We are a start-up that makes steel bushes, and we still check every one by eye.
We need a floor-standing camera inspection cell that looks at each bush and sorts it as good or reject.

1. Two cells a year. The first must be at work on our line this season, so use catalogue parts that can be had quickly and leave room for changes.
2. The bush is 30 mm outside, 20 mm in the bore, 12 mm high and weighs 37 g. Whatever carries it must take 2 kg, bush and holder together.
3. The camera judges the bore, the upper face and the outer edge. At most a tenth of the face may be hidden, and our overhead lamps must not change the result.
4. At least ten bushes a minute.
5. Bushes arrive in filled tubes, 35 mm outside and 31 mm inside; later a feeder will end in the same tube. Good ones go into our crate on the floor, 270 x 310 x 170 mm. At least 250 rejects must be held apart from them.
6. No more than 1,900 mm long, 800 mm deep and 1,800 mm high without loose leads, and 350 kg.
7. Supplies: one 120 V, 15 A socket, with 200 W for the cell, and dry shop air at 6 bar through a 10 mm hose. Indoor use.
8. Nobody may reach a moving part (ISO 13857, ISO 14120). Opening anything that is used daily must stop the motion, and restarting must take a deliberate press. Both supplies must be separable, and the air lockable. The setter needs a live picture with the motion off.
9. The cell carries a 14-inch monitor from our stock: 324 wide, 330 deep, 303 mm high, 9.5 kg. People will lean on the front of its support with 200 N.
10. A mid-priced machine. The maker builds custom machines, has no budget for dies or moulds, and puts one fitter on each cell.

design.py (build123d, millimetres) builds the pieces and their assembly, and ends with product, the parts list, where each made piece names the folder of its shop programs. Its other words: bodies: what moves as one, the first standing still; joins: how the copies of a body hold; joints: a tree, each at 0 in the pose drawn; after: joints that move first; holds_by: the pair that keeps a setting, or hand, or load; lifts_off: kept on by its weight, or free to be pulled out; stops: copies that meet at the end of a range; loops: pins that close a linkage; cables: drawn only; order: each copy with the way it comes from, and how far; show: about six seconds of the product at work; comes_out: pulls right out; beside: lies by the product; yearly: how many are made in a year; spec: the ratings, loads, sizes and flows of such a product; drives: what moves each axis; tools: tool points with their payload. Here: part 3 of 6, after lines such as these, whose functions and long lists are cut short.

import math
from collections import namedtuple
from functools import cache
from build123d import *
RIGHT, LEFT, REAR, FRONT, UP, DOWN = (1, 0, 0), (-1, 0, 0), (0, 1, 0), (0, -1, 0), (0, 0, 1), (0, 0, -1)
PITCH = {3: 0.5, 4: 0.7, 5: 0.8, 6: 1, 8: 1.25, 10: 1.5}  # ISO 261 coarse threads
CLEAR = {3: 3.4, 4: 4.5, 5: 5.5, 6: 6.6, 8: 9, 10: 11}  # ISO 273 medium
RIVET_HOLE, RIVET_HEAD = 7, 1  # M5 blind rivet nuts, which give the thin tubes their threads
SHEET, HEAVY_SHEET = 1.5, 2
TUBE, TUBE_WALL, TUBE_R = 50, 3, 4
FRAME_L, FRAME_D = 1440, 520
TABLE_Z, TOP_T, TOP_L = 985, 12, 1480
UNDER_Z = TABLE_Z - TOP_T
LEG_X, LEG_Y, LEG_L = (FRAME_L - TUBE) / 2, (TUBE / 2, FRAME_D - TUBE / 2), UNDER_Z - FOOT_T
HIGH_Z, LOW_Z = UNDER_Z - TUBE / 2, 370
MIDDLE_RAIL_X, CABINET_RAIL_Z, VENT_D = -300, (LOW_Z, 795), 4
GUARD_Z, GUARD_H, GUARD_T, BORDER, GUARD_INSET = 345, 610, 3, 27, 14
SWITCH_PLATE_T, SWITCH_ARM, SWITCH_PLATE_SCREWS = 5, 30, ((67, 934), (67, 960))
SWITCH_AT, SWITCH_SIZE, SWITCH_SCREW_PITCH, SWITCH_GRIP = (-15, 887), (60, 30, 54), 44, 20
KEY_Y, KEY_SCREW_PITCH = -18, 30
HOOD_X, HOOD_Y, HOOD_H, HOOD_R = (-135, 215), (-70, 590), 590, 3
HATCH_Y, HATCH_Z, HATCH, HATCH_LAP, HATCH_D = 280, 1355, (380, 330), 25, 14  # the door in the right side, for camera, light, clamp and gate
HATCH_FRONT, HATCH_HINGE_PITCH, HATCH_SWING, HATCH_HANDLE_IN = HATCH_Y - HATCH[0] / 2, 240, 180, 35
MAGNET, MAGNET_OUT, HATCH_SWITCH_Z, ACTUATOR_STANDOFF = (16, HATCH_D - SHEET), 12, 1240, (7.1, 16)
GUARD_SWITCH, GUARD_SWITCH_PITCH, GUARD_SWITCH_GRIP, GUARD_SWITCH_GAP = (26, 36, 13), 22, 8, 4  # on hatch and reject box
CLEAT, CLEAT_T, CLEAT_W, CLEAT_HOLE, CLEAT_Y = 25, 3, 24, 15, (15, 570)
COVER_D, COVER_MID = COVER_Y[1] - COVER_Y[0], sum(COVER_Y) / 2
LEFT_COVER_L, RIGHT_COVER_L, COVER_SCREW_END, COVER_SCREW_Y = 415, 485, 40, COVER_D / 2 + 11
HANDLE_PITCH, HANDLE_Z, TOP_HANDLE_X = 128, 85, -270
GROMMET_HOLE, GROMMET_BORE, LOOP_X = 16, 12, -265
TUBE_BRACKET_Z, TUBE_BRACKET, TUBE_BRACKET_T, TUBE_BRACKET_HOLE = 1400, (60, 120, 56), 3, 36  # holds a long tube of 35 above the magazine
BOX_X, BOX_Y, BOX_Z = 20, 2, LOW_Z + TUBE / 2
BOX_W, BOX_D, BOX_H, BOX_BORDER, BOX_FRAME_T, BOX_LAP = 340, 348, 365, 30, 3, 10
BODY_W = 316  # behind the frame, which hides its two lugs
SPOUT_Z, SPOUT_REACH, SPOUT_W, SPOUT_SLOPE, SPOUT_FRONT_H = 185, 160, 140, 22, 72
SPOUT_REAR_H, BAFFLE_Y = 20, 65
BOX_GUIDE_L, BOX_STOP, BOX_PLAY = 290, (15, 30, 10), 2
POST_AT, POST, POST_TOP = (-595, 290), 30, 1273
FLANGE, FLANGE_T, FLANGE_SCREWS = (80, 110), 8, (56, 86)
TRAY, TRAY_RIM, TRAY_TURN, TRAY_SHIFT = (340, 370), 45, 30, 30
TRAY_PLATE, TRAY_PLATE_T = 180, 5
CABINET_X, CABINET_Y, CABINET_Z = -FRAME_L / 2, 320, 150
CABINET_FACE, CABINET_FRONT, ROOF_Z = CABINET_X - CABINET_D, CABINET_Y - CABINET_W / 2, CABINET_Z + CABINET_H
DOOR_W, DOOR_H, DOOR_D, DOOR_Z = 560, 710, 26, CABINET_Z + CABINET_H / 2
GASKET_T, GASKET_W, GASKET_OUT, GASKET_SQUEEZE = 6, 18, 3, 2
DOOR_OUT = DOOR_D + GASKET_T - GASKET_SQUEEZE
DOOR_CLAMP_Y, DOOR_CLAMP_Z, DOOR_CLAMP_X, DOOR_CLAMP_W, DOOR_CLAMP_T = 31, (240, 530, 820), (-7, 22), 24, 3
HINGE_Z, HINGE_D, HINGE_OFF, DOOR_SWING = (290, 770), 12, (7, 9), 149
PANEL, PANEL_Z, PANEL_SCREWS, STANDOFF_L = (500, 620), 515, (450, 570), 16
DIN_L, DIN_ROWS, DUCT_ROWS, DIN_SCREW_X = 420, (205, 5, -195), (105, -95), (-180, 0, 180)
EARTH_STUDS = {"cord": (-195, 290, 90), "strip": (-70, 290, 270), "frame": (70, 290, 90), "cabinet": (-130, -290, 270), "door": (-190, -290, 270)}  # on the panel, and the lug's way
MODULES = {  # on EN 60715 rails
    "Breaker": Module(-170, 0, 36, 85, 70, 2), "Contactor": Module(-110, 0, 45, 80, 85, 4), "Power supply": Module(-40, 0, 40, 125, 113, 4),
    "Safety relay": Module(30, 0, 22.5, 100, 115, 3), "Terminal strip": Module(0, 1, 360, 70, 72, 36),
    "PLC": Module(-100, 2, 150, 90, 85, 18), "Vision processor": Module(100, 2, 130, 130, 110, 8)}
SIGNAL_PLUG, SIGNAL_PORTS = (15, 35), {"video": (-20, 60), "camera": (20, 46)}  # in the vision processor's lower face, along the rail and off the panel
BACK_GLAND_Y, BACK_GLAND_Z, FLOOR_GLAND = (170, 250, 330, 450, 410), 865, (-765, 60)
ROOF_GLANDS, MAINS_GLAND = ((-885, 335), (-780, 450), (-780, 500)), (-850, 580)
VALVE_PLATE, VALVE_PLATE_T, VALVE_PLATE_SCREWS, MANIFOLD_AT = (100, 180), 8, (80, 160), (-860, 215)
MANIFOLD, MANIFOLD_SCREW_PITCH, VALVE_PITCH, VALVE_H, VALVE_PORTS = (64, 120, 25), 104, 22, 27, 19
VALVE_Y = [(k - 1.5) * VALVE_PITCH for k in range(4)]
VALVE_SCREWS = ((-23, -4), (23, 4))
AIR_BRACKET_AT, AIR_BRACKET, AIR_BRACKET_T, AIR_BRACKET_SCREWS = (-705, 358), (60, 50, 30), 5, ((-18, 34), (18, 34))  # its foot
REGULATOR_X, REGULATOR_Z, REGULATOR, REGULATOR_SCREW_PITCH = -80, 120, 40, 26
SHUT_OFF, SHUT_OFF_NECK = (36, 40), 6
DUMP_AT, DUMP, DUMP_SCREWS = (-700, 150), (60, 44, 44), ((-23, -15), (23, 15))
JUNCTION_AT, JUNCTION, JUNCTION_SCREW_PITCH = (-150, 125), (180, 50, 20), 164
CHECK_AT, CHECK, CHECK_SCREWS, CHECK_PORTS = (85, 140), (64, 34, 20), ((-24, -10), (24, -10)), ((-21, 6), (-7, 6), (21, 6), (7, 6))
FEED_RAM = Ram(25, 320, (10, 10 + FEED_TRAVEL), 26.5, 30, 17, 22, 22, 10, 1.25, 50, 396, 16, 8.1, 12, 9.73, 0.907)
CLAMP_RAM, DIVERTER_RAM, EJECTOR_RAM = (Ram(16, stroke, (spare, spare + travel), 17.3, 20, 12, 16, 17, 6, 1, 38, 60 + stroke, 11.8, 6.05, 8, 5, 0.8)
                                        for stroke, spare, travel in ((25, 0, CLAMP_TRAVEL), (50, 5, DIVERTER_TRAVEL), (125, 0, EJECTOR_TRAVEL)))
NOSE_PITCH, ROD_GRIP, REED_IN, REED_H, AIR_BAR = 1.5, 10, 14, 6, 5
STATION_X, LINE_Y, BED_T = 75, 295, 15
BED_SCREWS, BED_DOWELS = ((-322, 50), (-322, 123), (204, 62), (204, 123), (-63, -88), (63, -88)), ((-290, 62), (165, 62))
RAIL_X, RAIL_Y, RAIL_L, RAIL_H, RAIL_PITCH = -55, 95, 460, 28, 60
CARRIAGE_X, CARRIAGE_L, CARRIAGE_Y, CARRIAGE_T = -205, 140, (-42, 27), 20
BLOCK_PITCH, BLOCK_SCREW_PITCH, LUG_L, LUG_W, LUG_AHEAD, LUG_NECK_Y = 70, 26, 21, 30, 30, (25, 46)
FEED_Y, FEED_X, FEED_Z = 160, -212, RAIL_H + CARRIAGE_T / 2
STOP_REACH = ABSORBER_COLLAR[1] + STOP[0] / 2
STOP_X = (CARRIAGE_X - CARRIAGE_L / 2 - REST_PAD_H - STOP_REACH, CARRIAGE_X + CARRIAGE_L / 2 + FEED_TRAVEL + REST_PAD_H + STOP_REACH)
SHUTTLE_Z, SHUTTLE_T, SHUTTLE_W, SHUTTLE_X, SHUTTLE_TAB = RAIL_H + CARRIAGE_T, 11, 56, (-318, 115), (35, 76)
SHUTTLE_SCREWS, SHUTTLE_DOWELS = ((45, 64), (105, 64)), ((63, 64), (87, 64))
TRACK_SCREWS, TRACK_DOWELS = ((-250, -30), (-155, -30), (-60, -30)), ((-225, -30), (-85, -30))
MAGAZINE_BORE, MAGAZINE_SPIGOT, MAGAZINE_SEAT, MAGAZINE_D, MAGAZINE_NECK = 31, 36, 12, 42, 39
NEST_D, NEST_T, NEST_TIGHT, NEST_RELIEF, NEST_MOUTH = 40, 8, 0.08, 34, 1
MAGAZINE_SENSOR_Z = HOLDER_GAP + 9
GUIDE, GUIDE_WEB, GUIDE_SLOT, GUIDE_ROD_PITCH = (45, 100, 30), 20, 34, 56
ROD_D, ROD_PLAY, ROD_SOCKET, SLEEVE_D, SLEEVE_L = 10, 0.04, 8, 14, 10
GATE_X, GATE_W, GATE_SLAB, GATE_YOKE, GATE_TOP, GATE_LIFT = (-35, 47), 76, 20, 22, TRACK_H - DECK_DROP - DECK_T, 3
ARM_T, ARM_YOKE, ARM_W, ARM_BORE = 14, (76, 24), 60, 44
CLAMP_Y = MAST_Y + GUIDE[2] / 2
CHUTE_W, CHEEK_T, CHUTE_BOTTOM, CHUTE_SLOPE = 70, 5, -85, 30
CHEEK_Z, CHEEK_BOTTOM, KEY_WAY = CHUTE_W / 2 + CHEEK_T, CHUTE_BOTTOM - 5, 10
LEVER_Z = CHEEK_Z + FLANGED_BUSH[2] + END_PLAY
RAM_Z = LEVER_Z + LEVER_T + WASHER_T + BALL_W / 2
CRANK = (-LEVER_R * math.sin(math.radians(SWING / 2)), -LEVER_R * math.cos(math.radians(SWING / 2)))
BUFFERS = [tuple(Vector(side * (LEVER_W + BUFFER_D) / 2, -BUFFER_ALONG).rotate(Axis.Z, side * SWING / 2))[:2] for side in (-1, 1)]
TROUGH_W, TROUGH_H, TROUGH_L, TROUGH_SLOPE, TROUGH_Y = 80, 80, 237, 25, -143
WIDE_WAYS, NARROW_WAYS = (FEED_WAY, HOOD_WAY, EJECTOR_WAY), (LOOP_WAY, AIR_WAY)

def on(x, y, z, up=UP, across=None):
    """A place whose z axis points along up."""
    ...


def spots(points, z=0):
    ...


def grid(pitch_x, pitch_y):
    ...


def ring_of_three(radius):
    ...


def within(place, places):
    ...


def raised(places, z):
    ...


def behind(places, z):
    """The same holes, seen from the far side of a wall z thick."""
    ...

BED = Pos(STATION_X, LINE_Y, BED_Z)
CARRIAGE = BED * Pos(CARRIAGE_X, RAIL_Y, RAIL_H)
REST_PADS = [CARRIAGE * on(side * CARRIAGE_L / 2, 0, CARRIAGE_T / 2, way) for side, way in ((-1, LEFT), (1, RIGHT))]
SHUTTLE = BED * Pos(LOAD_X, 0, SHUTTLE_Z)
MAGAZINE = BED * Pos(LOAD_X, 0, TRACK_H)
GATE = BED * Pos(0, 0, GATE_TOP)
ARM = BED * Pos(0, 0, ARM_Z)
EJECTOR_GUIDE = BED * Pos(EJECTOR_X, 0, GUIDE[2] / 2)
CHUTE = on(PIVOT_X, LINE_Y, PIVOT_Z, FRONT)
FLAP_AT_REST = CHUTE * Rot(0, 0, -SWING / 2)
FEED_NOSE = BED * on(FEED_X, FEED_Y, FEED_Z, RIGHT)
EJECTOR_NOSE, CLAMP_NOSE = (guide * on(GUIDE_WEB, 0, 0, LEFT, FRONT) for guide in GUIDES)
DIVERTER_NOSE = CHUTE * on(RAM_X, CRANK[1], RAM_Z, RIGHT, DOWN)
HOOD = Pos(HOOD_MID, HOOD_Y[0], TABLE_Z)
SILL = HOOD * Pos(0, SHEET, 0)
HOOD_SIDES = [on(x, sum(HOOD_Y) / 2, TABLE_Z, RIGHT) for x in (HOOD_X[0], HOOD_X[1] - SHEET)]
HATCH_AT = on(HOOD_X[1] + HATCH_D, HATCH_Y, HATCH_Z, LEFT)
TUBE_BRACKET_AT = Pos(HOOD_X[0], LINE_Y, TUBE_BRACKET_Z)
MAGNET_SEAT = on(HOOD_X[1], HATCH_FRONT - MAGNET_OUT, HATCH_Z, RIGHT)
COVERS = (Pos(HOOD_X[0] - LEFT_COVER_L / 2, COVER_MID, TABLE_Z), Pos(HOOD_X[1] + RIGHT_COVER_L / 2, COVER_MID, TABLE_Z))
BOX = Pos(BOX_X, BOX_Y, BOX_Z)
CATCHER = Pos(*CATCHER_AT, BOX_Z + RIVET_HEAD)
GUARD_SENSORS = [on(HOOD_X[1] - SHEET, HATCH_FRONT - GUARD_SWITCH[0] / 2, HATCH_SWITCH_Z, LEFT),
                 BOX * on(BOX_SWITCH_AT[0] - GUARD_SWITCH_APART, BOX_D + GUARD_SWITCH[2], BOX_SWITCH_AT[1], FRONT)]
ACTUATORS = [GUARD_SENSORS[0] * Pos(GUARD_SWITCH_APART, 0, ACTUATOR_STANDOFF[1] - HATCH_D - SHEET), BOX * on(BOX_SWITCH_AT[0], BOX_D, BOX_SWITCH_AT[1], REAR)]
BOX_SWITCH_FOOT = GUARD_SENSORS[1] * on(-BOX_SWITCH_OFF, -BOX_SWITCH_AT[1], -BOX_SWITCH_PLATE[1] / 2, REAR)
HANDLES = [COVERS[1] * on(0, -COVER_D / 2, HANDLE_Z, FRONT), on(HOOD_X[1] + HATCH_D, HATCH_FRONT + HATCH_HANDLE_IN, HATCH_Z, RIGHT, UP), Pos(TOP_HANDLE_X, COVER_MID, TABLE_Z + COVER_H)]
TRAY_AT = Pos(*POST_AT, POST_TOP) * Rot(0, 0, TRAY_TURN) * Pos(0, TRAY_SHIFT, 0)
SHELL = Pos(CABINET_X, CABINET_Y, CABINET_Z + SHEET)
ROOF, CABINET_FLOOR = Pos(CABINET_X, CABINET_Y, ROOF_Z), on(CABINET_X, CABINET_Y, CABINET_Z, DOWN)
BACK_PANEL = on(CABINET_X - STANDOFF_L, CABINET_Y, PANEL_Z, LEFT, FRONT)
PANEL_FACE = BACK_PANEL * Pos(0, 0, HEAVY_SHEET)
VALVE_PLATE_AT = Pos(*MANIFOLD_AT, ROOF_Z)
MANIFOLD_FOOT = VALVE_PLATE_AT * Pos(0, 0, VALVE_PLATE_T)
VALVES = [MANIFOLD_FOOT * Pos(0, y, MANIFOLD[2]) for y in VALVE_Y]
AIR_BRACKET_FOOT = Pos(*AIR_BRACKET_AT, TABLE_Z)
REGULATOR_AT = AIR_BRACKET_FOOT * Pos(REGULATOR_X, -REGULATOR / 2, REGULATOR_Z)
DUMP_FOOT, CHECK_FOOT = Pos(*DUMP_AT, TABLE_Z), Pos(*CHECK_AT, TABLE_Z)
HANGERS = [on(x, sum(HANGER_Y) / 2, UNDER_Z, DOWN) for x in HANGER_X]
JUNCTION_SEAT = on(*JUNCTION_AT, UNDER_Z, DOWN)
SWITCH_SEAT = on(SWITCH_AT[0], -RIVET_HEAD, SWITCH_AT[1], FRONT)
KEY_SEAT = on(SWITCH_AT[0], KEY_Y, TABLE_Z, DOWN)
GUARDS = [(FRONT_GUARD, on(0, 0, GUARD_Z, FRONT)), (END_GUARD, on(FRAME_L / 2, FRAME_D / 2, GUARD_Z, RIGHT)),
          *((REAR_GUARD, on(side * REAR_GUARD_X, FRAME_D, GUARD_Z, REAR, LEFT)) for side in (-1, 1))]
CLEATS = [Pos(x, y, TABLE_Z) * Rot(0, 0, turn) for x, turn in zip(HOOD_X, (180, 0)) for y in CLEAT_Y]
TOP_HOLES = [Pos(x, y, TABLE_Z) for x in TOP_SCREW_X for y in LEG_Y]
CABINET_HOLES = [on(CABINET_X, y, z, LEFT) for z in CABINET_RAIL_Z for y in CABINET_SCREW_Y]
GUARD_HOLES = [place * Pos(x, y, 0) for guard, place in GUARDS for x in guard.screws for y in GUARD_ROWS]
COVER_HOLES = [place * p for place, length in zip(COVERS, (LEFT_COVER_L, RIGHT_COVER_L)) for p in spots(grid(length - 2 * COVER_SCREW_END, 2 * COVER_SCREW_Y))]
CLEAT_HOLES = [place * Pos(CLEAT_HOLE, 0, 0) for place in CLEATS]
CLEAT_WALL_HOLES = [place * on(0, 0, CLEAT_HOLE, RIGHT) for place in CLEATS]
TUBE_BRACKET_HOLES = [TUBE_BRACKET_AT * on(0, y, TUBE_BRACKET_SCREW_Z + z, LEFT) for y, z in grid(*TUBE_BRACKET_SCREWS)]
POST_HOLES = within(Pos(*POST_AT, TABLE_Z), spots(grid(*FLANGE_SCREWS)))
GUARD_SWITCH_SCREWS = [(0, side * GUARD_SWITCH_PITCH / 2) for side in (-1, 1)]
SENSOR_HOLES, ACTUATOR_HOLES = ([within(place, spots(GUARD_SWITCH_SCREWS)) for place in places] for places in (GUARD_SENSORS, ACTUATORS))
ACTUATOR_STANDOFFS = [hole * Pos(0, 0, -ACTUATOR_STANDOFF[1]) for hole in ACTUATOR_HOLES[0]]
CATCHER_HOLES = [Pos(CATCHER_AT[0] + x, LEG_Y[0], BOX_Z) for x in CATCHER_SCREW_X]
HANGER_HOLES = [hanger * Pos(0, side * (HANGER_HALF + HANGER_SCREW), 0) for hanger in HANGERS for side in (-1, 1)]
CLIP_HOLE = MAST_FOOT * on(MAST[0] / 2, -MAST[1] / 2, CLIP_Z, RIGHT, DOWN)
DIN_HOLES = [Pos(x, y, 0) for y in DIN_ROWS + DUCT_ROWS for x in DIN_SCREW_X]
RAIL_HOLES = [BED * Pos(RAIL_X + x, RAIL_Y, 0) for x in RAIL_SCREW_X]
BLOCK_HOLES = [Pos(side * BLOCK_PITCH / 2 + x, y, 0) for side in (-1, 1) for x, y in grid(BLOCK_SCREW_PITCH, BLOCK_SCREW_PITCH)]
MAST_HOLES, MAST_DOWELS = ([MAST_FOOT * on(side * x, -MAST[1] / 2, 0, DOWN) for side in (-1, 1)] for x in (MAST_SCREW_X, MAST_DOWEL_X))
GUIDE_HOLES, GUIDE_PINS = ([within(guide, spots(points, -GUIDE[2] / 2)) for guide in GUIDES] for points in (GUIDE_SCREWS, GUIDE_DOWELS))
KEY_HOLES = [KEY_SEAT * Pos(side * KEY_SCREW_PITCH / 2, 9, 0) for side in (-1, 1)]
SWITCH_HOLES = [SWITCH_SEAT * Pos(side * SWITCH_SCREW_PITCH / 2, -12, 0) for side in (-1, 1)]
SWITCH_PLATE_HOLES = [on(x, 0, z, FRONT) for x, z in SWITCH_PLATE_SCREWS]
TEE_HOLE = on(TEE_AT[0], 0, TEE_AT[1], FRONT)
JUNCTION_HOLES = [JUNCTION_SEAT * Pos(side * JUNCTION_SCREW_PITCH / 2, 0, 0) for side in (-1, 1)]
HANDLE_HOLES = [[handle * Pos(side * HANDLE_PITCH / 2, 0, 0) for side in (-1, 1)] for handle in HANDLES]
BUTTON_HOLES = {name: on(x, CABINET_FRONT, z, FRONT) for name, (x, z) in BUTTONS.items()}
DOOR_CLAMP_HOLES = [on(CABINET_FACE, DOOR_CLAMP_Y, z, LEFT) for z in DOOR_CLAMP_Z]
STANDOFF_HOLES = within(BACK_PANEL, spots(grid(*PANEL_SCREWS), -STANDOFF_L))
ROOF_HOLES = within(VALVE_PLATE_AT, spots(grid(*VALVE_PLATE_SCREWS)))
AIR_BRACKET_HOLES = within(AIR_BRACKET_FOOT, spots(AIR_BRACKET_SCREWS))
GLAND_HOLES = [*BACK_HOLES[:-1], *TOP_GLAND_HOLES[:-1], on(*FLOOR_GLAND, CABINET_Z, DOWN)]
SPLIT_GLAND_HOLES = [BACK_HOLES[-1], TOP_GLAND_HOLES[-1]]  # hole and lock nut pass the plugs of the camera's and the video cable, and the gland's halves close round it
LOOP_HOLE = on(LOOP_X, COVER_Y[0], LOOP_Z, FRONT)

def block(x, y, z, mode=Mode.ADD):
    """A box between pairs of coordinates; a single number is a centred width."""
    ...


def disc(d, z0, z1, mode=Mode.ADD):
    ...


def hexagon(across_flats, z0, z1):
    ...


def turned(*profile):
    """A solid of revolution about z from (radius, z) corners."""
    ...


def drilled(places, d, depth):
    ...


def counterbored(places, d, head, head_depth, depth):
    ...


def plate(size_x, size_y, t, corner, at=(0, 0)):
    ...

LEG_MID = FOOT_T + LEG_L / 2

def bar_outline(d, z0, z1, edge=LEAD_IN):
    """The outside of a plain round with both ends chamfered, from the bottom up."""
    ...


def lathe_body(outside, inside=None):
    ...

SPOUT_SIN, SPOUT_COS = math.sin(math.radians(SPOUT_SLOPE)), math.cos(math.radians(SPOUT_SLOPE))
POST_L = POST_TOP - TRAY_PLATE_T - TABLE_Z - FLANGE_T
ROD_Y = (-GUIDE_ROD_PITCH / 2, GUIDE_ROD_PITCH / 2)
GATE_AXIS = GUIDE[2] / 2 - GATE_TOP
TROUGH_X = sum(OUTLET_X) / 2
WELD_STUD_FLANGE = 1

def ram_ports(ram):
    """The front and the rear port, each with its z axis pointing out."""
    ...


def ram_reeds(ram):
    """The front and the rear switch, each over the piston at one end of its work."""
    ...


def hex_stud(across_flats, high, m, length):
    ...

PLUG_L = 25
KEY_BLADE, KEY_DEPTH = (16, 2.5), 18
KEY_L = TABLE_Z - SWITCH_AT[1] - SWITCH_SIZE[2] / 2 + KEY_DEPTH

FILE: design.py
def switch_key():
    with BuildPart() as key:
        block(KEY_SCREW_PITCH + 12, (-KEY_BLADE[1] / 2, 15), (0, KEY_BLADE[1]))
        block(*KEY_BLADE, (0, KEY_L))
        drilled([Pos(side * KEY_SCREW_PITCH / 2, 9, KEY_BLADE[1]) for side in (-1, 1)], CLEAR[4], KEY_BLADE[1])
    return key.part


def guard_actuator():
    with BuildPart() as body:
        plate(*GUARD_SWITCH, 2)
        counterbored(spots(GUARD_SWITCH_SCREWS, GUARD_SWITCH[2]), CLEAR[4], 8, GUARD_SWITCH[2] - GUARD_SWITCH_GRIP, GUARD_SWITCH[2])
    return body.part


GUARD_PLUG = on(0, GUARD_SWITCH[1] / 2, GUARD_SWITCH[2] / 2, REAR)


def guard_sensor():
    with BuildPart() as sensor:
        add(guard_actuator())
        with Locations(GUARD_PLUG):
            add(turned((0, 0), (5, 0), (5, 10), (4, 11), (3, PLUG_L), (0, PLUG_L)))  # M8 plug
    return sensor.part


def pot_magnet():
    with BuildPart() as magnet:
        lathe_body(bar_outline(MAGNET[0], 0, MAGNET[1]))
        drilled([on(0, 0, 0, DOWN)], 4, 7)
    return magnet.part


TEE, TEE_PLUG = (30, 38, 22), 14


def safety_tee():
    with BuildPart() as tee:
        plate(*TEE, 5)
        with Locations(on(0, 0, TEE_PLUG, RIGHT)):
            lathe_body(bar_outline(14, -TEE[0] / 2 - 14, TEE[0] / 2 + 8, 2))  # M12 plugs
        counterbored([Pos(0, 0, TEE[2])], CLEAR[5], 9.5, 6, TEE[2])
    return tee.part


# Bought: air

def push_in(thread, tube):
    with BuildPart() as fitting:
        disc(thread, -6, 0)
        add(hexagon(tube + 6, 0, 8))
        disc(tube + 5.5, 8, tube + 11)
        disc(tube + 4, tube + 11, tube + 14)  # release collar
        disc(tube, 4, tube + 14, Mode.SUBTRACT)
        disc(tube - 2, -6, 4, Mode.SUBTRACT)
    return fitting.part


G18, G14 = (9.73, 0.907), (13.16, 1.337)  # ISO 228 ports: major diameter, pitch
TUBE_MOUTH, HOSE_MOUTH = 20, 24
VALVE_OUTLETS = [Pos(side * VALVE_PORTS / 2, 0, VALVE_H) for side in (1, -1)]
MANIFOLD_INLET = on(0, -MANIFOLD[1] / 2, MANIFOLD[2] / 2, FRONT)
MANIFOLD_EXHAUSTS = [on(x, MANIFOLD[1] / 2, MANIFOLD[2] / 2, REAR) for x in (-16, 10)]
MANIFOLD_SCREWS = [(side * 24, side * MANIFOLD_SCREW_PITCH / 2) for side in (-1, 1)]
MANIFOLD_TAPS = [Pos(x, y + v, MANIFOLD[2]) for y in VALVE_Y for x, v in VALVE_SCREWS]
REGULATOR_PORTS = [on(side * REGULATOR / 2, 0, 0, way) for side, way in ((-1, LEFT), (1, RIGHT))]
REGULATOR_TAPS = [on(side * REGULATOR_SCREW_PITCH / 2, REGULATOR / 2, 0, REAR) for side in (-1, 1)]
DUMP_PORTS = [on(side * DUMP[0] / 2, 0, DUMP[2] / 2, way) for side, way in ((1, RIGHT), (-1, LEFT))]
DUMP_GAUGE_PORT, DUMP_EXHAUST = on(8, -DUMP[1] / 2, DUMP[2] / 2, FRONT), on(0, DUMP[1] / 2, DUMP[2] / 2, REAR)
CHECK_MOUTH = CHECK[2] + 8
COIL_PLUG, DUMP_COIL_H = (-52, 48), 42


def manifold():
    with BuildPart() as body:
        block(MANIFOLD[0], MANIFOLD[1], (0, MANIFOLD[2]))
        drilled([MANIFOLD_INLET], G14[0], 10)
        drilled(MANIFOLD_EXHAUSTS, G18[0], 8)
        drilled(MANIFOLD_TAPS, 3, 10)
        drilled(spots(MANIFOLD_SCREWS, MANIFOLD[2]), CLEAR[5], MANIFOLD[2])
    return body.part


def solenoid_valve():
    with BuildPart() as valve:
        block(60, 18, (0, VALVE_H))
        block((30, 35), 17, (2, VALVE_H - 2))
        block((-68, -30), 17, (1, VALVE_H))  # both pilots and their coils
        block((COIL_PLUG[0] - 10, COIL_PLUG[0] + 10), 16, (VALVE_H, COIL_PLUG[1]))
        drilled(VALVE_OUTLETS, G18[0], 8)
        drilled(spots(VALVE_SCREWS, VALVE_H), CLEAR[3], VALVE_H)
    return valve.part


def silencer(thread, across_flats, length):
    with BuildPart() as muffler:
        disc(thread, -6, 0)
        add(hexagon(across_flats, 0, 4))
        add(turned((0, 4), (across_flats / 2 - 0.5, 4), (across_flats / 2 - 2.5, length), (0, length)))
    return muffler.part


def filter_regulator():
    with BuildPart() as unit:
        block(REGULATOR, REGULATOR, 44)
        add(turned((0, -125), (4, -125), (4, -112), (14, -108), (18, -98), (18, -30), (19.5, -30), (19.5, 0), (15, 22), (15, 28), (17, 28), (16, 48), (0, 48)))  # bowl and knob
        with Locations(on(0, -REGULATOR / 2, 0, FRONT)):
            disc(12, 0, 6)
            lathe_body(bar_outline(40, 6, 24, 2))  # gauge
        drilled(REGULATOR_PORTS, G14[0], 10)
        drilled(REGULATOR_TAPS, 5, 9)
    return unit.part


SHUT_OFF_MID = SHUT_OFF_NECK + SHUT_OFF[1] / 2
SHUT_OFF_INLET, SHUT_OFF_STEM = on(SHUT_OFF[0] / 2, 0, SHUT_OFF_MID, RIGHT), on(0, -SHUT_OFF[0] / 2, SHUT_OFF_MID, FRONT)


def shut_off_valve():
    side, length = SHUT_OFF
    with BuildPart() as valve:
        add(hex_stud(17, SHUT_OFF_NECK, G14[0], 8))
        block(side, side, (SHUT_OFF_NECK, SHUT_OFF_NECK + length))
        drilled([SHUT_OFF_INLET], G14[0], 10)
    return valve.part


def shut_off_knob():
    with BuildPart() as knob:
        disc(30, 0, 8)
        block(30, 8, (8, 22))
        drilled([on(0, -4, 15, FRONT)], 7, 8)  # for a padlock
    return knob.part


def dump_valve():
    with BuildPart() as valve:
        plate(*DUMP, 3)
        block(30, 30, (DUMP[2], DUMP[2] + DUMP_COIL_H))
        drilled([*DUMP_PORTS, DUMP_EXHAUST], G14[0], 10)
        drilled([DUMP_GAUGE_PORT], G18[0], 8)
        drilled(spots(DUMP_SCREWS, DUMP[2]), CLEAR[5], DUMP[2])
    return valve.part


def check_valve():
    """Both of the clamp's tubes pass through it: the one that lowers the clamp opens the check in the other."""
    with BuildPart() as valve:
        plate(*CHECK, 3)
        with Locations(*CHECK_PORTS):
            disc(11, CHECK[2], CHECK_MOUTH)
        drilled(spots(CHECK_PORTS, CHECK_MOUTH), 6, 14)
        drilled(spots(CHECK_SCREWS, CHECK[2]), CLEAR[5], CHECK[2])
    return valve.part


def pressure_switch():
    with BuildPart() as switch:
        disc(G18[0], -6, 0)
        add(hexagon(14, 0, 6))
        lathe_body(bar_outline(26, 6, 36, 2))
    return switch.part


# Bought: cabinet

def din_rail():
    with BuildPart() as rail:
        half = ((13.5, 0), (13.5, 6.5), (17.5, 6.5), (17.5, 7.5), (12.5, 7.5), (12.5, 1))
        with BuildSketch(Plane.YZ):
            Polygon(*half, *((-y, z) for y, z in half[::-1]), align=None)  # EN 60715, 35 x 7.5
        extrude(amount=DIN_L / 2, both=True)
        drilled([Pos(x, 0, 1) for x in DIN_SCREW_X], CLEAR[4], 1)
    return rail.part


WIRE_Z, DUCT = 30, (40, 60)


def wire_duct():
    with BuildPart() as duct:
        block(DIN_L, DUCT[0], (0, DUCT[1]))
        block(DIN_L, DUCT[0] - 4, (2, DUCT[1]), Mode.SUBTRACT)
        with GridLocations(20, 1, 20, 1):
            block(8, DUCT[0], (5, DUCT[1]), Mode.SUBTRACT)
        drilled([Pos(x, 0, 2) for x in DIN_SCREW_X], CLEAR[4], 2)
    return duct.part


def din_module(name):
    unit = MODULES[name]
    shoulder = unit.depth - 14
    with BuildPart() as module:
        block(unit.width, unit.height, (3, shoulder))
        block(unit.width, unit.height - 28, (shoulder, unit.depth))
        with BuildSketch(Plane.YZ):  # two sprung hooks that snap over the rail's lips
            half = ((18.2, 3), (16.9, 5.5), (16.9, 6.5), (17.5, 6.5), (17.5, 22), (15.5, 22), (15.5, 7.5))
            Polygon(*half, *((-y, z) for y, z in half[::-1]), align=None)
            with GridLocations(40, 1, 2, 1):
                Rectangle(2, 44)
        extrude(amount=unit.width / 2, both=True, mode=Mode.SUBTRACT)
        pitch = unit.width / unit.ways
        drilled([Pos((k + 0.5) * pitch - unit.width / 2, side * (unit.height / 2 - 7), shoulder) for k in range(unit.ways) for side in (-1, 1)], 4.5, 3)  # terminal screws
    return module.part


def signal_port(name):
    along, out = SIGNAL_PORTS[name]
    return on(along, -MODULES["Vision processor"].height / 2, out, FRONT)


def vision_processor():
    with BuildPart() as module:
        add(din_module("Vision processor"))
        with Locations(*map(signal_port, SIGNAL_PORTS)):
            disc(SIGNAL_PLUG[0], 0, SIGNAL_PLUG[1])
    return module.part


def module_place(name):
    return PANEL_FACE * Pos(MODULES[name].x, DIN_ROWS[MODULES[name].row], 0)


def button_bezel():
    with BuildPart() as bezel:
        add(turned((0, -14), (11, -14), (11, 0), (15, 0), (15, 9), (13.5, 12), (11.3, 12), (11.3, 5), (0, 5)))
    return bezel.part


def button_cap():
    with BuildPart() as cap:
        lathe_body(bar_outline(22.4, 5, 13, 1))
    return cap.part


def mushroom():
    with BuildPart() as head:
        disc(22.4, 5, 20)
        disc(40, 20, 34)
        fillet(head.edges().sort_by(Axis.Z)[-1], 7)
    return head.part


def contact_block():
    with BuildPart() as contacts:
        disc(29, -10, 0)  # nut
        block(30, 40, (-50, -10))
        disc(22, -14, 0, Mode.SUBTRACT)
    return contacts.part


TWIN_HOLES, TRIPLE_HOLES, QUAD_HOLES = ((-3, 0), (3, 0)), ring_of_three(3), grid(5, 5)


def gland(m, bore, holes=((0, 0),)):
    with BuildPart() as body:
        disc(m, -10, 0)
        add(hexagon(m + 5, 0, 6))
        disc(m + 2, 6, 0.6 * m)
        add(hexagon(m + 5, 0.6 * m, 1.2 * m))
        add(turned((0, 1.2 * m), (m / 2 + 2, 1.2 * m), (m / 2, 1.4 * m), (0.38 * m, 1.5 * m), (0, 1.5 * m)))
        disc(0.65 * m, -10, 0.6 * m, Mode.SUBTRACT)
        drilled(spots(holes, 1.5 * m), bore, m)  # through the seal
    return body.part


MINI_GLAND_H = 14


def mini_gland():
    with BuildPart() as body:
        disc(8, -6, 0)
        add(hexagon(11, 0, 4))
        disc(9, 4, 6)
        add(hexagon(11, 6, MINI_GLAND_H))
        disc(3.2, -6, MINI_GLAND_H, Mode.SUBTRACT)
    return body.part


CLIP_BORE, CLIP_W, CLIP_T, CLIP_SCREW_X, CLIP_END = 3, 10, 1.2, 9.5, 14.5
CLIP_AXIS_Z = CLIP_T + CLIP_BORE / 2


def p_clip():
    with BuildPart() as clip:
        with BuildSketch(Plane.XZ):
            Rectangle(CLIP_END, 2 * CLIP_T, align=Align.MIN)
            with Locations((0, CLIP_AXIS_Z)):
                Circle(CLIP_AXIS_Z)
                Circle(CLIP_BORE / 2, mode=Mode.SUBTRACT)
        extrude(amount=CLIP_W / 2, both=True)
        drilled([Pos(CLIP_SCREW_X, 0, 2 * CLIP_T)], 4.4, 2 * CLIP_T)
    return clip.part


def grommet():
    groove, bore = GROMMET_HOLE / 2, GROMMET_BORE / 2
    with BuildPart() as ring:
        add(turned((bore, 2), (groove + 1, 2), (groove + 2, 0), (groove, 0), (groove, -SHEET), (groove + 0.8, -SHEET), (groove - 0.5, -SHEET - 2), (bore, -SHEET - 2)))
    return ring.part


def cable_bush(hole, wall, length):
    with BuildPart() as bush:
        add(turned((hole / 2 - wall, -length), (hole / 2 - wall / 2, -length), (hole / 2, 1 - length), (hole / 2, 0), (hole / 2 + wall, 0), (hole / 2 + wall, 1.5), (hole / 2 - wall / 2, 1.5), (hole / 2 - wall, 0.5)))
    return bush.part


RING_TERMINAL_HOLE = 6.4  # hole in the ring
RING_TERMINAL_B = 12  # ring's outer diameter
RING_TERMINAL_T = 0.8  # ring thickness
RING_TERMINAL_F = 11  # from the stud's axis to the sleeve
RING_TERMINAL_H = 10.5  # sleeve length
RING_TERMINAL_BARREL = 4.0  # barrel's outer diameter; its bore is BARREL - 2 T
RING_TERMINAL_BARRELL = 4.8  # barrel length
RING_TERMINAL_SLEEVE = 4.9  # sleeve diameter before crimping


def make_ring_terminal_terminal():
    with BuildPart() as terminal:
        with BuildSketch():
            Circle(RING_TERMINAL_B / 2)
            with Locations((RING_TERMINAL_F / 2 - 0.1, 0)):
                Rectangle(RING_TERMINAL_F - 0.2, 0.85 * RING_TERMINAL_BARREL)  # the neck, which runs into the barrel
            Circle(RING_TERMINAL_HOLE / 2, mode=Mode.SUBTRACT)
        extrude(amount=RING_TERMINAL_T)
        with BuildSketch(Plane.YZ.offset(RING_TERMINAL_F - 0.8)):
            with Locations((0, RING_TERMINAL_BARREL / 2)):
                Circle(RING_TERMINAL_BARREL / 2)
                Circle(RING_TERMINAL_BARREL / 2 - RING_TERMINAL_T, mode=Mode.SUBTRACT)
        extrude(amount=RING_TERMINAL_BARRELL)
    return terminal.part


def make_ring_terminal_sleeve():
    with BuildPart() as sleeve:
        with BuildSketch(Plane.YZ.offset(RING_TERMINAL_F)):
            with Locations((0, RING_TERMINAL_BARREL / 2)):
                Circle(RING_TERMINAL_SLEEVE / 2)
                Circle(RING_TERMINAL_BARREL / 2 + 0.03, mode=Mode.SUBTRACT)
        extrude(amount=RING_TERMINAL_H)
        fillet(sleeve.edges().filter_by(GeomType.CIRCLE).group_by(Axis.X)[-1].sort_by(SortBy.RADIUS)[-1], 0.2)
    return sleeve.part


def hinge_half(upper, wall=1):
    """The lower half carries the pin and stands on the wall, which lies toward +x or -x; the upper one lies against the door."""
    with BuildPart() as half:
        if upper:
            add(turned((3.05, 0), (HINGE_D / 2, 0), (HINGE_D / 2, 26), (2, 32), (0, 32), (0, 22), (3.05, 22)))
            block((-4 * wall, 0), (-HINGE_OFF[1], -4), (0, 26))
        else:
            add(turned((0, -32), (2, -32), (HINGE_D / 2, -26), (HINGE_D / 2, 0), (3, 0), (3, 19), (2, 20), (0, 20)))
            block((4 * wall, HINGE_OFF[0] * wall), 5, (-26, -1))
    return half.part


PLUG_NEMA_PITCH = 12.7  # from blade to blade
PLUG_NEMA_BLADE = 6.35  # width of the live blade
PLUG_NEMA_NEUTRAL = 6.35  # width of the neutral blade
PLUG_NEMA_THICK = 1.52  # blade thickness
PLUG_NEMA_LONG = 17.5  # length of the blades
PLUG_NEMA_PIN = 4.75  # earth pin's diameter (0 = no earth)
PLUG_NEMA_PIN_Y = 11.89  # earth pin below the blades
PLUG_NEMA_PIN_LONG = 20.6  # length of the earth pin
PLUG_NEMA_W = 26  # body's width
PLUG_NEMA_D = 27  # body's depth
PLUG_NEMA_OFF = 5.2  # body's middle below the blades
PLUG_NEMA_BODY = 26  # length of the body
PLUG_NEMA_RELIEF = 20  # length of the ribbed bend relief
PLUG_NEMA_CW = 8.4  # cord's width
PLUG_NEMA_CD = 8.4  # cord's thickness


def make_plug_nema_body():
    with BuildPart() as body:
        with BuildSketch():
            with Locations((0, -PLUG_NEMA_OFF)):
                RectangleRounded(PLUG_NEMA_W, PLUG_NEMA_D, min(PLUG_NEMA_W, PLUG_NEMA_D) * 0.3)
        extrude(amount=5)
        with BuildSketch(Plane.XY.offset(5)):
            with Locations((0, -PLUG_NEMA_OFF)):
                RectangleRounded(PLUG_NEMA_W, PLUG_NEMA_D, min(PLUG_NEMA_W, PLUG_NEMA_D) * 0.3)
        with BuildSketch(Plane.XY.offset(PLUG_NEMA_BODY)):
            with Locations((0, -PLUG_NEMA_OFF)):
                RectangleRounded(PLUG_NEMA_CW + 7, PLUG_NEMA_CD + 5, (PLUG_NEMA_CD + 5) * 0.4)
        loft()  # the grip narrows towards the cord
        for k in range(5):
            with BuildSketch(Plane.XY.offset(PLUG_NEMA_BODY + (k + 0.4) * PLUG_NEMA_RELIEF / 5)):
                with Locations((0, -PLUG_NEMA_OFF)):
                    RectangleRounded(PLUG_NEMA_CW + 5 - 0.6 * k, PLUG_NEMA_CD + 4 - 0.5 * k, (PLUG_NEMA_CD + 4 - 0.5 * k) * 0.45)
            extrude(amount=PLUG_NEMA_RELIEF / 5 * 0.6)  # ribs of the bend relief
        for wide, high in ((2, PLUG_NEMA_BODY + PLUG_NEMA_RELIEF), (0, PLUG_NEMA_BODY + PLUG_NEMA_RELIEF + 40)):
            with BuildSketch(Plane.XY.offset(PLUG_NEMA_BODY - 1)):
                with Locations((0, -PLUG_NEMA_OFF)):
                    RectangleRounded(PLUG_NEMA_CW + wide, PLUG_NEMA_CD + wide, (PLUG_NEMA_CD + wide) * 0.49)
            extrude(amount=high - PLUG_NEMA_BODY + 1)
    return body.part

def make_plug_nema_contacts():
    with BuildPart() as contacts:
        for x, wide in ((-PLUG_NEMA_PITCH / 2, PLUG_NEMA_NEUTRAL), (PLUG_NEMA_PITCH / 2, PLUG_NEMA_BLADE)):
            with BuildSketch(Plane.YZ.offset(x)):
                with Locations((0, -PLUG_NEMA_LONG / 2)):
                    Rectangle(wide, PLUG_NEMA_LONG)
                with Locations((0, -11.7)):
                    Circle(1.6, mode=Mode.SUBTRACT)
            extrude(amount=PLUG_NEMA_THICK / 2, both=True)
        tips = contacts.faces().group_by(Axis.Z)[0].edges()
        chamfer(tips, 0.5)
        if PLUG_NEMA_PIN:
            with Locations((0, -PLUG_NEMA_PIN_Y, -PLUG_NEMA_PIN_LONG / 2)):
                Cylinder(PLUG_NEMA_PIN / 2, PLUG_NEMA_PIN_LONG)
            fillet(contacts.faces().sort_by(Axis.Z)[0].edges(), PLUG_NEMA_PIN * 0.4)  # round nose
    return contacts.part


def bow_handle():
    half, reach, bend = HANDLE_PITCH / 2, 35, 12
    with BuildPart() as handle:
        with BuildLine(Plane.XZ) as path:
            FilletPolyline((-half, 0), (-half, reach), (half, reach), (half, 0), radius=bend)
        with BuildSketch():
            with Locations((-half, 0)):
                Circle(5)
        sweep(path=path.line)
        drilled([on(x, 0, 0, DOWN) for x in (-half, half)], 5, 12)
    return handle.part


def arch_handle():
    half, foot, crest = HANDLE_PITCH / 2, 8, 36
    with BuildPart() as handle:
        with BuildLine(Plane.XZ) as path:
            ThreePointArc((-half, foot), (0, crest), (half, foot))
        with BuildSketch(Plane(path.line @ 0, z_dir=path.line % 0)):
            Circle(5)
        sweep(path=path.line)
        with Locations((-half, 0), (half, 0)):
            lathe_body(bar_outline(16, 0, foot + 6, 2))
        drilled([on(x, 0, 0, DOWN) for x in (-half, half)], 5, 12)
    return handle.part


# Bought: monitor, and what lies by the machine

MONITOR, BEZEL_D, SCREEN, SCREEN_Z = (324, 330, 303), 90, (280, 210), 174


def upright(y, width, low, high, corner):
    with BuildSketch() as section:
        RectangleRounded(width, high - low, corner)
    return on(0, y, (low + high) / 2, FRONT) * section.sketch.face()


def monitor_case():
    width, deep, high = MONITOR
    front, low, top = -deep / 2, SCREEN_Z - SCREEN[1] / 2, SCREEN_Z + SCREEN[1] / 2
    with BuildPart() as case:
        loft([upright(front, width - 16, 0, high - 6, 22), upright(front + 14, width, 0, high, 22), upright(front + BEZEL_D, width, 0, high, 22)], ruled=True)
        loft([upright(front + BEZEL_D, 312, 0, 274, 30), upright(-18, 302, 0, 268, 36), upright(42, 270, 0, 260, 40), upright(100, 226, 0, 252, 40)])
        loft([upright(85, 214, 100, 248, 38), upright(deep / 2, 150, 122, 236, 30)])  # the tube's neck
        loft([upright(front, SCREEN[0] + 12, low - 6, top + 6, 26), upright(front + 20, SCREEN[0], low, top, 22)], mode=Mode.SUBTRACT)
        with Locations((60, front, 52)):
            with GridLocations(22, 1, 5, 1):
                block(14, 6, 7)  # keys
        with Locations((0, deep / 2, 200)):
            with GridLocations(12, 1, 8, 1):
                block(4, 6, 40, Mode.SUBTRACT)  # vents
    return case.part


def monitor_screen():
    bulge = 900
    with BuildPart() as screen:
        with BuildSketch():
            RectangleRounded(*SCREEN, 22)
        extrude(amount=24)
        with Locations(Pos(0, 0, 23 - bulge) * Rot(90, 0, 0) * Rot(0, 0, -90)):
            Sphere(bulge, mode=Mode.INTERSECT)
    return screen.part


def carton(width, deep, high):
    with BuildPart() as box:
        block(width, deep, (0, high))
        block(width - 8, deep - 8, (4, high), Mode.SUBTRACT)
    return box.part


def crate():
    width, deep, high = 266, 310, 170
    with BuildPart() as box:
        plate(width - 20, deep - 20, high, 8)
        for low, top in ((0, 14), (high - 28, high)):
            with BuildSketch(Plane.XY.offset(low)):
                RectangleRounded(width, deep, 14)
            extrude(amount=top - low)
        for inset in (22, 42):  # corner ribs
            with GridLocations(width - 2 * inset, 1, 2, 1):
                block(4, deep - 2, (0, high))
            with GridLocations(1, deep - 2 * inset, 1, 2):
                block(width - 2, 4, (0, high))
        with BuildSketch(Plane.XY.offset(4)):
            RectangleRounded(width - 26, deep - 26, 6)
        extrude(amount=high, mode=Mode.SUBTRACT)
    return box.part


def thread(male, d, pitch, start, end):
    return {"male": male, "d": d, "pitch": pitch, "from": list(start), "to": list(end)}


def stud(d, pitch, z0, z1):
    return thread(True, d, pitch, (0, 0, z0), (0, 0, z1))


def socket(d, pitch, z0, z1):
    return thread(False, d, pitch, (0, 0, z0), (0, 0, z1))


def taps(places, d, pitch, depth):
    return [thread(False, d, pitch, p.position, (p * Pos(0, 0, -depth)).position) for p in places]


def ram_name(ram):
    return f"round air cylinder ISO 6432 {ram.bore} x {ram.stroke}, magnetic piston, {push(ram)} N at {AIR_BAR} bar"


def push(ram):
    return round(AIR_BAR / 10 * math.pi / 4 * ram.bore ** 2)


def pull(ram):
    return round(AIR_BAR / 10 * math.pi / 4 * (ram.bore ** 2 - ram.rod_d ** 2))


def barrel_entry(ram, grams, *nose):
    return {"bought": ram_name(ram), "material": "stainless steel 304 and aluminium", "finish": "aluminium", "grams": grams,
            "threads": [*nose, *taps(ram_ports(ram), ram.port_d, ram.port_pitch, 5)]}


def nose_thread(ram):
    return stud(ram.nose_d, NOSE_PITCH, 0, ram.nose_l)


def rod_entry(ram, grams):
    return {"bought": ram_name(ram), "material": "stainless steel", "finish": "chrome", "grams": grams, "threads": [stud(ram.rod_d, ram.rod_pitch, ram.tip - ram.nose_l + 1, ram.tip)]}


def unit(name, material, finish, grams, *threads):
    return {"bought": name, "material": material, "finish": finish, "grams": grams, **({"threads": list(threads)} if threads else {})}


BLUE, YELLOW, GREY, RED, BLACK = "#3a52b8 paint", "#d2d23c paint", "#8a8f98 paint", "#962c42 paint", "#17181c paint"
STEEL, DC01, ALU, STAINLESS = "mild steel S235", "steel DC01", "aluminium 6061-T6", "stainless steel 304"
BLACK_ANODISED = "black anodised aluminium"
HANDLE_TAPS = taps([on(side * HANDLE_PITCH / 2, 0, 0, DOWN) for side in (-1, 1)], 5, PITCH[5], 12)

RAMS = {"Feed": (FEED_RAM, FEED_NOSE), "Clamp": (CLAMP_RAM, CLAMP_NOSE), "Ejector": (EJECTOR_RAM, EJECTOR_NOSE), "Diverter": (DIVERTER_RAM, DIVERTER_NOSE)}
FLOW_CONTROLS = {name: [nose * port * Rot(0, 0, 270) for port in ram_ports(ram)] for name, (ram, nose) in RAMS.items()}
REEDS = {name: within(nose, ram_reeds(ram)) for name, (ram, nose) in RAMS.items()}
ROD_TIP = FEED_NOSE * Pos(0, 0, FEED_RAM.tip + FEED_RAM.ends[0])
ABSORBERS = [BED * on(x - side * STOP_REACH, RAIL_Y, FEED_Z, way) for x, side, way in zip(STOP_X, (-1, 1), (LEFT, RIGHT))]
ROD_SEATS = [GATE * on(GATE_X[1] - ROD_SOCKET, y, GATE_AXIS, LEFT) for y in ROD_Y], [ARM * on(x, CLAMP_Y, ARM_T - ROD_SOCKET, DOWN) for x in ROD_Y]
STOP_COLLARS = [EJECTOR_GUIDE * on(GUIDE[0], y, 0, RIGHT) for y in ROD_Y]
FLAP_COLLAR = FLAP_AT_REST * on(0, 0, -LEVER_Z, DOWN)
BUFFER_SEATS = within(CHUTE, spots(BUFFERS, CHEEK_Z))
CLIP = CLIP_HOLE * Pos(-CLIP_SCREW_X, 0, 0)
CRANK_PIN = CHUTE * Pos(*CRANK, RAM_Z)
MAGAZINE_EYE = MAGAZINE * on(-MAGAZINE_BORE / 2 - 0.5, 0, MAGAZINE_SENSOR_Z, LEFT)
SWITCH_FACE = SWITCH_SEAT * Pos(0, 0, SWITCH_PLATE_T)
TEE_SEAT = TEE_HOLE * Pos(0, 0, RIVET_HEAD)
HINGES = [Pos(CABINET_FACE - HINGE_OFF[0], CABINET_Y + DOOR_W / 2 + HINGE_OFF[1], z) for z in HINGE_Z]
HATCH_HINGES = [Pos(HOOD_X[1] + HINGE_OFF[0], HATCH_Y + HATCH[0] / 2 + HATCH_LAP + HINGE_OFF[1], HATCH_Z + side * HATCH_HINGE_PITCH / 2) for side in (-1, 1)]
MONITOR_AT = TRAY_AT * Pos(0, 0, HEAVY_SHEET)
SHUT_OFF_AT = REGULATOR_AT * REGULATOR_PORTS[0]
HOSE_FITTINGS = [SHUT_OFF_AT * SHUT_OFF_INLET, REGULATOR_AT * REGULATOR_PORTS[1], *within(DUMP_FOOT, DUMP_PORTS), MANIFOLD_FOOT * MANIFOLD_INLET]
TUBE_FITTINGS = [valve * outlet for valve in VALVES for outlet in VALVE_OUTLETS]
MAINS_PLUG = on(-790, 830, PLUG_NEMA_D / 2 + PLUG_NEMA_OFF, FRONT)  # lies behind the cabinet
TOOTHED_T = 0.7
PANEL_EARTHS = [PANEL_FACE * Pos(x, y, 0) * Rot(0, 0, turn) for x, y, turn in EARTH_STUDS.values()]
WELD_STUDS = [on(TUBE / 2 - LEG_X, BACK_GLAND_Y[1], CABINET_RAIL_Z[1], RIGHT, UP), Pos(-830, 450, CABINET_Z + SHEET),
              on(CABINET_FACE - DOOR_OUT + SHEET, 540, 320, RIGHT, DOWN)]  # frame, cabinet and door
EARTH_SEATS = PANEL_EARTHS + raised(WELD_STUDS, WELD_STUD_FLANGE)
EARTH_LUGS = raised(EARTH_SEATS, TOOTHED_T)
BOX_LUGS = [BOX * Pos(side * (BODY_W + BOX_STOP[0]) / 2, BOX_D - BOX_STOP[1] / 2, BOX_STOP[2] / 2) for side in (-1, 1)]
REAR_STOPS = [BOX * Pos(side * BODY_W / 2, BOX_D + BOX_STOP[1] / 2, BOX_STOP[2] / 2) for side in (-1, 1)]
OUT_STOPS = [lug * Pos(side * BOX_PLAY, BOX_STOP[1] - BOX_GUIDE_L, CLEAT - CLEAT_T - BOX_STOP[2]) for side, lug in zip((-1, 1), BOX_LUGS)]
SPOUT_ROOT = BOX * Pos(BODY_W / 2, BOX_FRAME_T, SPOUT_Z)
SPOUT_AT = SPOUT_ROOT * on(0, SPOUT_W / 2, 0, (SPOUT_COS, 0, -SPOUT_SIN), REAR)
TROUGH_AT = CHUTE * Pos(TROUGH_X, TROUGH_Y, -CHUTE_W / 2) * Rot(TROUGH_SLOPE, 0, 0)

# Where every copy stands
AT = {
    # Frame
    "Foot": [Pos(x, y, 0) * Rot(0, 0, turn) for x, y, turn in ((-LEG_X, LEG_Y[0], 270), (LEG_X, LEG_Y[0], 0), (LEG_X, LEG_Y[1], 90), (-LEG_X, LEG_Y[1], 180))],
    "Left leg": [Pos(-LEG_X, LEG_Y[0], LEG_MID)],
    "Right leg": [Pos(LEG_X, y, LEG_MID) * Rot(0, 0, turn) for y, turn in zip(LEG_Y, (0, 90))],
    "Rear leg": [Pos(-LEG_X, LEG_Y[1], LEG_MID)],
    "Top front rail": [Pos(0, LEG_Y[0], HIGH_Z)],
    "Top rear rail": [Pos(0, LEG_Y[1], HIGH_Z)],
    "Low front rail": [Pos(0, LEG_Y[0], LOW_Z)],
    "Low rear rail": [Pos(0, LEG_Y[1], LOW_Z)],
    "Cross rail": [Pos(x, FRAME_D / 2, z) for x, z in ((-LEG_X, HIGH_Z), (LEG_X, HIGH_Z), (LEG_X, LOW_Z), (MIDDLE_RAIL_X, HIGH_Z), (BOX_X - BOX_W / 2, LOW_Z), (BOX_X + BOX_W / 2, LOW_Z))],
    "Cabinet rail": [Pos(-LEG_X, FRAME_D / 2, z) for z in CABINET_RAIL_Z],
    "Weld bush": raised(TOP_HOLES, -TOP_T) + CABINET_HOLES,
    "Box guide": [BOX * on(side * (BODY_W / 2 + BOX_PLAY + CLEAT), BOX_D - BOX_GUIDE_L / 2, CLEAT, DOWN, way) for side, way in ((-1, RIGHT), (1, LEFT))],
    "Box stop": REAR_STOPS + OUT_STOPS,
    "Box switch plate": [BOX_SWITCH_FOOT],
    "Top plate": [Pos(0, 0, UNDER_Z)],
    "Top screw": TOP_HOLES,
    "Wide bush": spots([way[:2] for way in WIDE_WAYS], TABLE_Z),
    "Narrow bush": spots([way[:2] for way in NARROW_WAYS], TABLE_Z),
    "Cable hanger": HANGERS,
    "Hanger screw": raised(HANGER_HOLES, HEAVY_SHEET),
    # Guards
    "Rivet nut": GUARD_HOLES + SWITCH_PLATE_HOLES + [TEE_HOLE] + CATCHER_HOLES,
    "Front mesh": raised([GUARDS[0][1]], RIVET_HEAD),
    "End mesh": raised([GUARDS[1][1]], RIVET_HEAD),
    "Rear mesh": raised([place for _, place in GUARDS[2:]], RIVET_HEAD),
    "Front border": raised([GUARDS[0][1]], RIVET_HEAD + SHEET),
    "End border": raised([GUARDS[1][1]], RIVET_HEAD + SHEET),
    "Rear border": raised([place for _, place in GUARDS[2:]], RIVET_HEAD + SHEET),
    "Guard screw": raised(GUARD_HOLES, RIVET_HEAD + SHEET + GUARD_T),
    "Switch plate": [SWITCH_SEAT],
    "Switch plate screw": raised(SWITCH_PLATE_HOLES, RIVET_HEAD + SWITCH_PLATE_T),
    "Hood switch": [SWITCH_FACE],
    "Hood switch screw": raised(SWITCH_HOLES, SWITCH_PLATE_T + SWITCH_GRIP),
    "Safety tee": [TEE_SEAT],
    "Tee screw": raised([TEE_SEAT], TEE[2] - 6),
    "Guard sensor": GUARD_SENSORS,
    "Guard actuator": ACTUATORS,
    "Guard switch screw": [hole * Pos(0, 0, GUARD_SWITCH_GRIP) for holes in SENSOR_HOLES + ACTUATOR_HOLES for hole in holes],
    "Guard switch nut": behind(SENSOR_HOLES[0] + ACTUATOR_HOLES[1], SHEET),
    "Actuator standoff": ACTUATOR_STANDOFFS,
    # Hood and covers
    "Hood wrapper": [HOOD],
    "Hood left side": HOOD_SIDES[:1],
    "Hood right side": HOOD_SIDES[1:],
    "Hood sill": [SILL],
    "Hatch": [HATCH_AT],
    "Hatch hinge pin": HATCH_HINGES,
    "Hatch hinge socket": HATCH_HINGES,
    "Hatch magnet": [MAGNET_SEAT],
    "Magnet screw": behind([MAGNET_SEAT], SHEET),
    "Hood nut": behind(CLEAT_WALL_HOLES, SHEET),
    "Key nut": behind(KEY_HOLES, SHEET),
    "Switch key": [KEY_SEAT],
    "Key screw": raised(KEY_HOLES, KEY_BLADE[1]),
    "Hood cleat": CLEATS,
    "Cleat screw": raised(CLEAT_HOLES, CLEAT_T),
    "Hood screw": raised(CLEAT_WALL_HOLES, CLEAT_T),
    "Left cover": [COVERS[0]],
    "Right cover": [COVERS[1]],
    "Cover end": [on(x, COVER_MID, TABLE_Z, RIGHT) for x in (HOOD_X[0] - LEFT_COVER_L, HOOD_X[1] + RIGHT_COVER_L - SHEET)],
    "Cover screw": raised(COVER_HOLES, SHEET),
    "Handle": HANDLES[:2],
    "Top handle": HANDLES[2:],
    "Handle screw": [screw for holes in HANDLE_HOLES for screw in behind(holes, SHEET)],
    "Grommet": [LOOP_HOLE],
    "Tube bracket": [TUBE_BRACKET_AT],
    "Tube bracket nut": behind(TUBE_BRACKET_HOLES, SHEET),
    "Tube bracket screw": raised(TUBE_BRACKET_HOLES, TUBE_BRACKET_T),
    # Reject box
    "Box frame": [BOX * on(0, BOX_FRAME_T, BOX_H / 2, FRONT)],
    "Box panel": [BOX * on(0, BOX_FRAME_T + SHEET, BOX_H / 2, FRONT)],
    "Box floor": [BOX],
    "Box side": [BOX * on(x, BOX_FRAME_T, 0, RIGHT) for x in (-BODY_W / 2, BODY_W / 2 - SHEET)],
    "Box lug": BOX_LUGS,
    "Spout": [SPOUT_AT],
    "Spout baffle": [SPOUT_ROOT * on(0, BAFFLE_Y, 0, FRONT)],
    "Spout tape": [SPOUT_AT * Pos(BAFFLE_Y / 2 - SHEET, SHEET, 4)],
    "Catcher": [CATCHER],
    "Catcher screw": raised(CATCHER_HOLES, RIVET_HEAD + HEAVY_SHEET),
    # Monitor
    "Post flange": [Pos(*POST_AT, TABLE_Z)],
    "Post": [Pos(*POST_AT, TABLE_Z + FLANGE_T + POST_L / 2)],
    "Tray plate": [Pos(*POST_AT, POST_TOP - TRAY_PLATE_T) * Rot(0, 0, TRAY_TURN)],
    "Monitor tray": [TRAY_AT],
    "Post screw": raised(POST_HOLES, FLANGE_T),
    "Monitor case": [MONITOR_AT],
    "Monitor screen": [MONITOR_AT * on(0, 20 - MONITOR[1] / 2, SCREEN_Z, FRONT)],
    # Cabinet
    "Cabinet shell": [SHELL],
    "Cabinet roof": [ROOF],
    "Cabinet floor": [CABINET_FLOOR],
    "Cabinet door": [on(CABINET_FACE - DOOR_OUT, CABINET_Y, DOOR_Z, RIGHT)],
    "Door gasket": [on(CABINET_FACE - GASKET_T, CABINET_Y, DOOR_Z, RIGHT)],
    "Hinge pin": HINGES,
    "Hinge socket": HINGES,
    "Door spacer": DOOR_CLAMP_HOLES,
    "Door clamp": raised(DOOR_CLAMP_HOLES, DOOR_OUT),
    "Door screw": raised(DOOR_CLAMP_HOLES, DOOR_OUT + DOOR_CLAMP_T),
    "Cabinet nut": behind(DOOR_CLAMP_HOLES + ROOF_HOLES, SHEET),
    "Standoff": STANDOFF_HOLES,
    "Cabinet washer": raised(CABINET_HOLES, SHEET),
    "Cabinet screw": raised(CABINET_HOLES, SHEET + 2),
    "Back panel": [BACK_PANEL],
    "Panel screw": raised(STANDOFF_HOLES, STANDOFF_L + HEAVY_SHEET),
    "Panel nut": behind(within(PANEL_FACE, DIN_HOLES), HEAVY_SHEET),
    "Earth stud": raised(PANEL_EARTHS, -HEAVY_SHEET),
    "Weld stud": WELD_STUDS,
    "Earth washer": EARTH_SEATS,
    "Earth lug": EARTH_LUGS,
    "Lug sleeve": EARTH_LUGS,
    "Earth nut": raised(EARTH_LUGS, RING_TERMINAL_T),
    "DIN rail": [PANEL_FACE * Pos(0, y, 0) for y in DIN_ROWS],
    "Wire duct": [PANEL_FACE * Pos(0, y, 0) for y in DUCT_ROWS],
    "DIN screw": [PANEL_FACE * Pos(x, y, z) for rows, z in ((DIN_ROWS, 1), (DUCT_ROWS, 2)) for y in rows for x in DIN_SCREW_X],
    "Breaker": [module_place("Breaker")],
    "Contactor": [module_place("Contactor")],
    "Power supply": [module_place("Power supply")],
    "Safety relay": [module_place("Safety relay")],
    "Terminal strip": [module_place("Terminal strip")],
    "PLC": [module_place("PLC")],
    "Vision processor": [module_place("Vision processor")],
    "Stop bezel": [BUTTON_HOLES["Stop"]],
    "Stop button": [BUTTON_HOLES["Stop"]],
    "Stop contacts": raised([BUTTON_HOLES["Stop"]], -SHEET),
    "Reset bezel": [BUTTON_HOLES["Reset"]],
    "Reset button": [BUTTON_HOLES["Reset"]],
    "Reset contacts": raised([BUTTON_HOLES["Reset"]], -SHEET),
    "Start bezel": [BUTTON_HOLES["Start"]],
    "Start button": [BUTTON_HOLES["Start"]],
    "Start contacts": raised([BUTTON_HOLES["Start"]], -SHEET),
    "Gland": [GLAND_HOLES[k] for k in (0, 5, 6)],
    "Twin gland": GLAND_HOLES[2:4],
    "Triple gland": [GLAND_HOLES[1]],
    "Quad gland": [GLAND_HOLES[4]],
    "Gland nut": behind(GLAND_HOLES + SPLIT_GLAND_HOLES, SHEET),
    "Split gland": SPLIT_GLAND_HOLES,
    "Mains gland": [Pos(*MAINS_GLAND, ROOF_Z)],
    "Mains gland nut": behind([Pos(*MAINS_GLAND, ROOF_Z)], SHEET),
    "Plug body": [MAINS_PLUG],
    "Plug contacts": [MAINS_PLUG],
    # Air supply
    "Valve plate": [VALVE_PLATE_AT],
    "Valve plate screw": raised(ROOF_HOLES, VALVE_PLATE_T),
    "Manifold": [MANIFOLD_FOOT],
    "Manifold screw": within(MANIFOLD_FOOT, spots(MANIFOLD_SCREWS, MANIFOLD[2])),
    "Valve": VALVES,
    "Valve screw": raised(within(MANIFOLD_FOOT, MANIFOLD_TAPS), VALVE_H),
    "Tube fitting": TUBE_FITTINGS,
    "Hose fitting": HOSE_FITTINGS,
    "Silencer": within(MANIFOLD_FOOT, MANIFOLD_EXHAUSTS),
    "Air bracket": [AIR_BRACKET_FOOT],
    "Air bracket screw": raised(AIR_BRACKET_HOLES, AIR_BRACKET_T),
    "Regulator screw": raised(within(REGULATOR_AT, REGULATOR_TAPS), AIR_BRACKET_T),
    "Filter regulator": [REGULATOR_AT],
    "Shut-off valve": [SHUT_OFF_AT],
    "Shut-off knob": [SHUT_OFF_AT * SHUT_OFF_STEM],
    "Dump valve": [DUMP_FOOT],
    "Dump valve screw": within(DUMP_FOOT, spots(DUMP_SCREWS, DUMP[2])),
    "Dump silencer": [DUMP_FOOT * DUMP_EXHAUST],
    "Check valve": [CHECK_FOOT],
    "Check valve screw": within(CHECK_FOOT, spots(CHECK_SCREWS, CHECK[2])),
    "Pressure switch": [DUMP_FOOT * DUMP_GAUGE_PORT],
    "Junction box": [JUNCTION_SEAT],
    "Junction screw": raised(JUNCTION_HOLES, JUNCTION[2]),
    # Feed slide
    "Tooling plate": [BED],
    "Bed screw": within(BED, spots(BED_SCREWS)),
    "Bed dowel": within(BED, spots(BED_DOWELS, -BED_T - 10)),
    "Dowel": raised(within(BED, spots(TRACK_DOWELS)) + GUIDE_PINS[0] + behind(MAST_DOWELS, 0) + GUIDE_PINS[1], -10),
    "Rail": [BED * Pos(RAIL_X, RAIL_Y, 0)],
    "Rail screw": raised(RAIL_HOLES, 9.7),
    "Rail block": [CARRIAGE * Pos(side * BLOCK_PITCH / 2, 0, -RAIL_H) for side in (-1, 1)],
    "Carriage": [CARRIAGE],
    "Rest pad": REST_PADS,
    "Block screw": raised(within(CARRIAGE, BLOCK_HOLES), CARRIAGE_T - 8),
    "Shuttle": [SHUTTLE],
    "Nest ring": [SHUTTLE * Pos(0, 0, SHUTTLE_T - NEST_T)],
    "Shuttle dowel": within(SHUTTLE, spots(SHUTTLE_DOWELS, -10)),
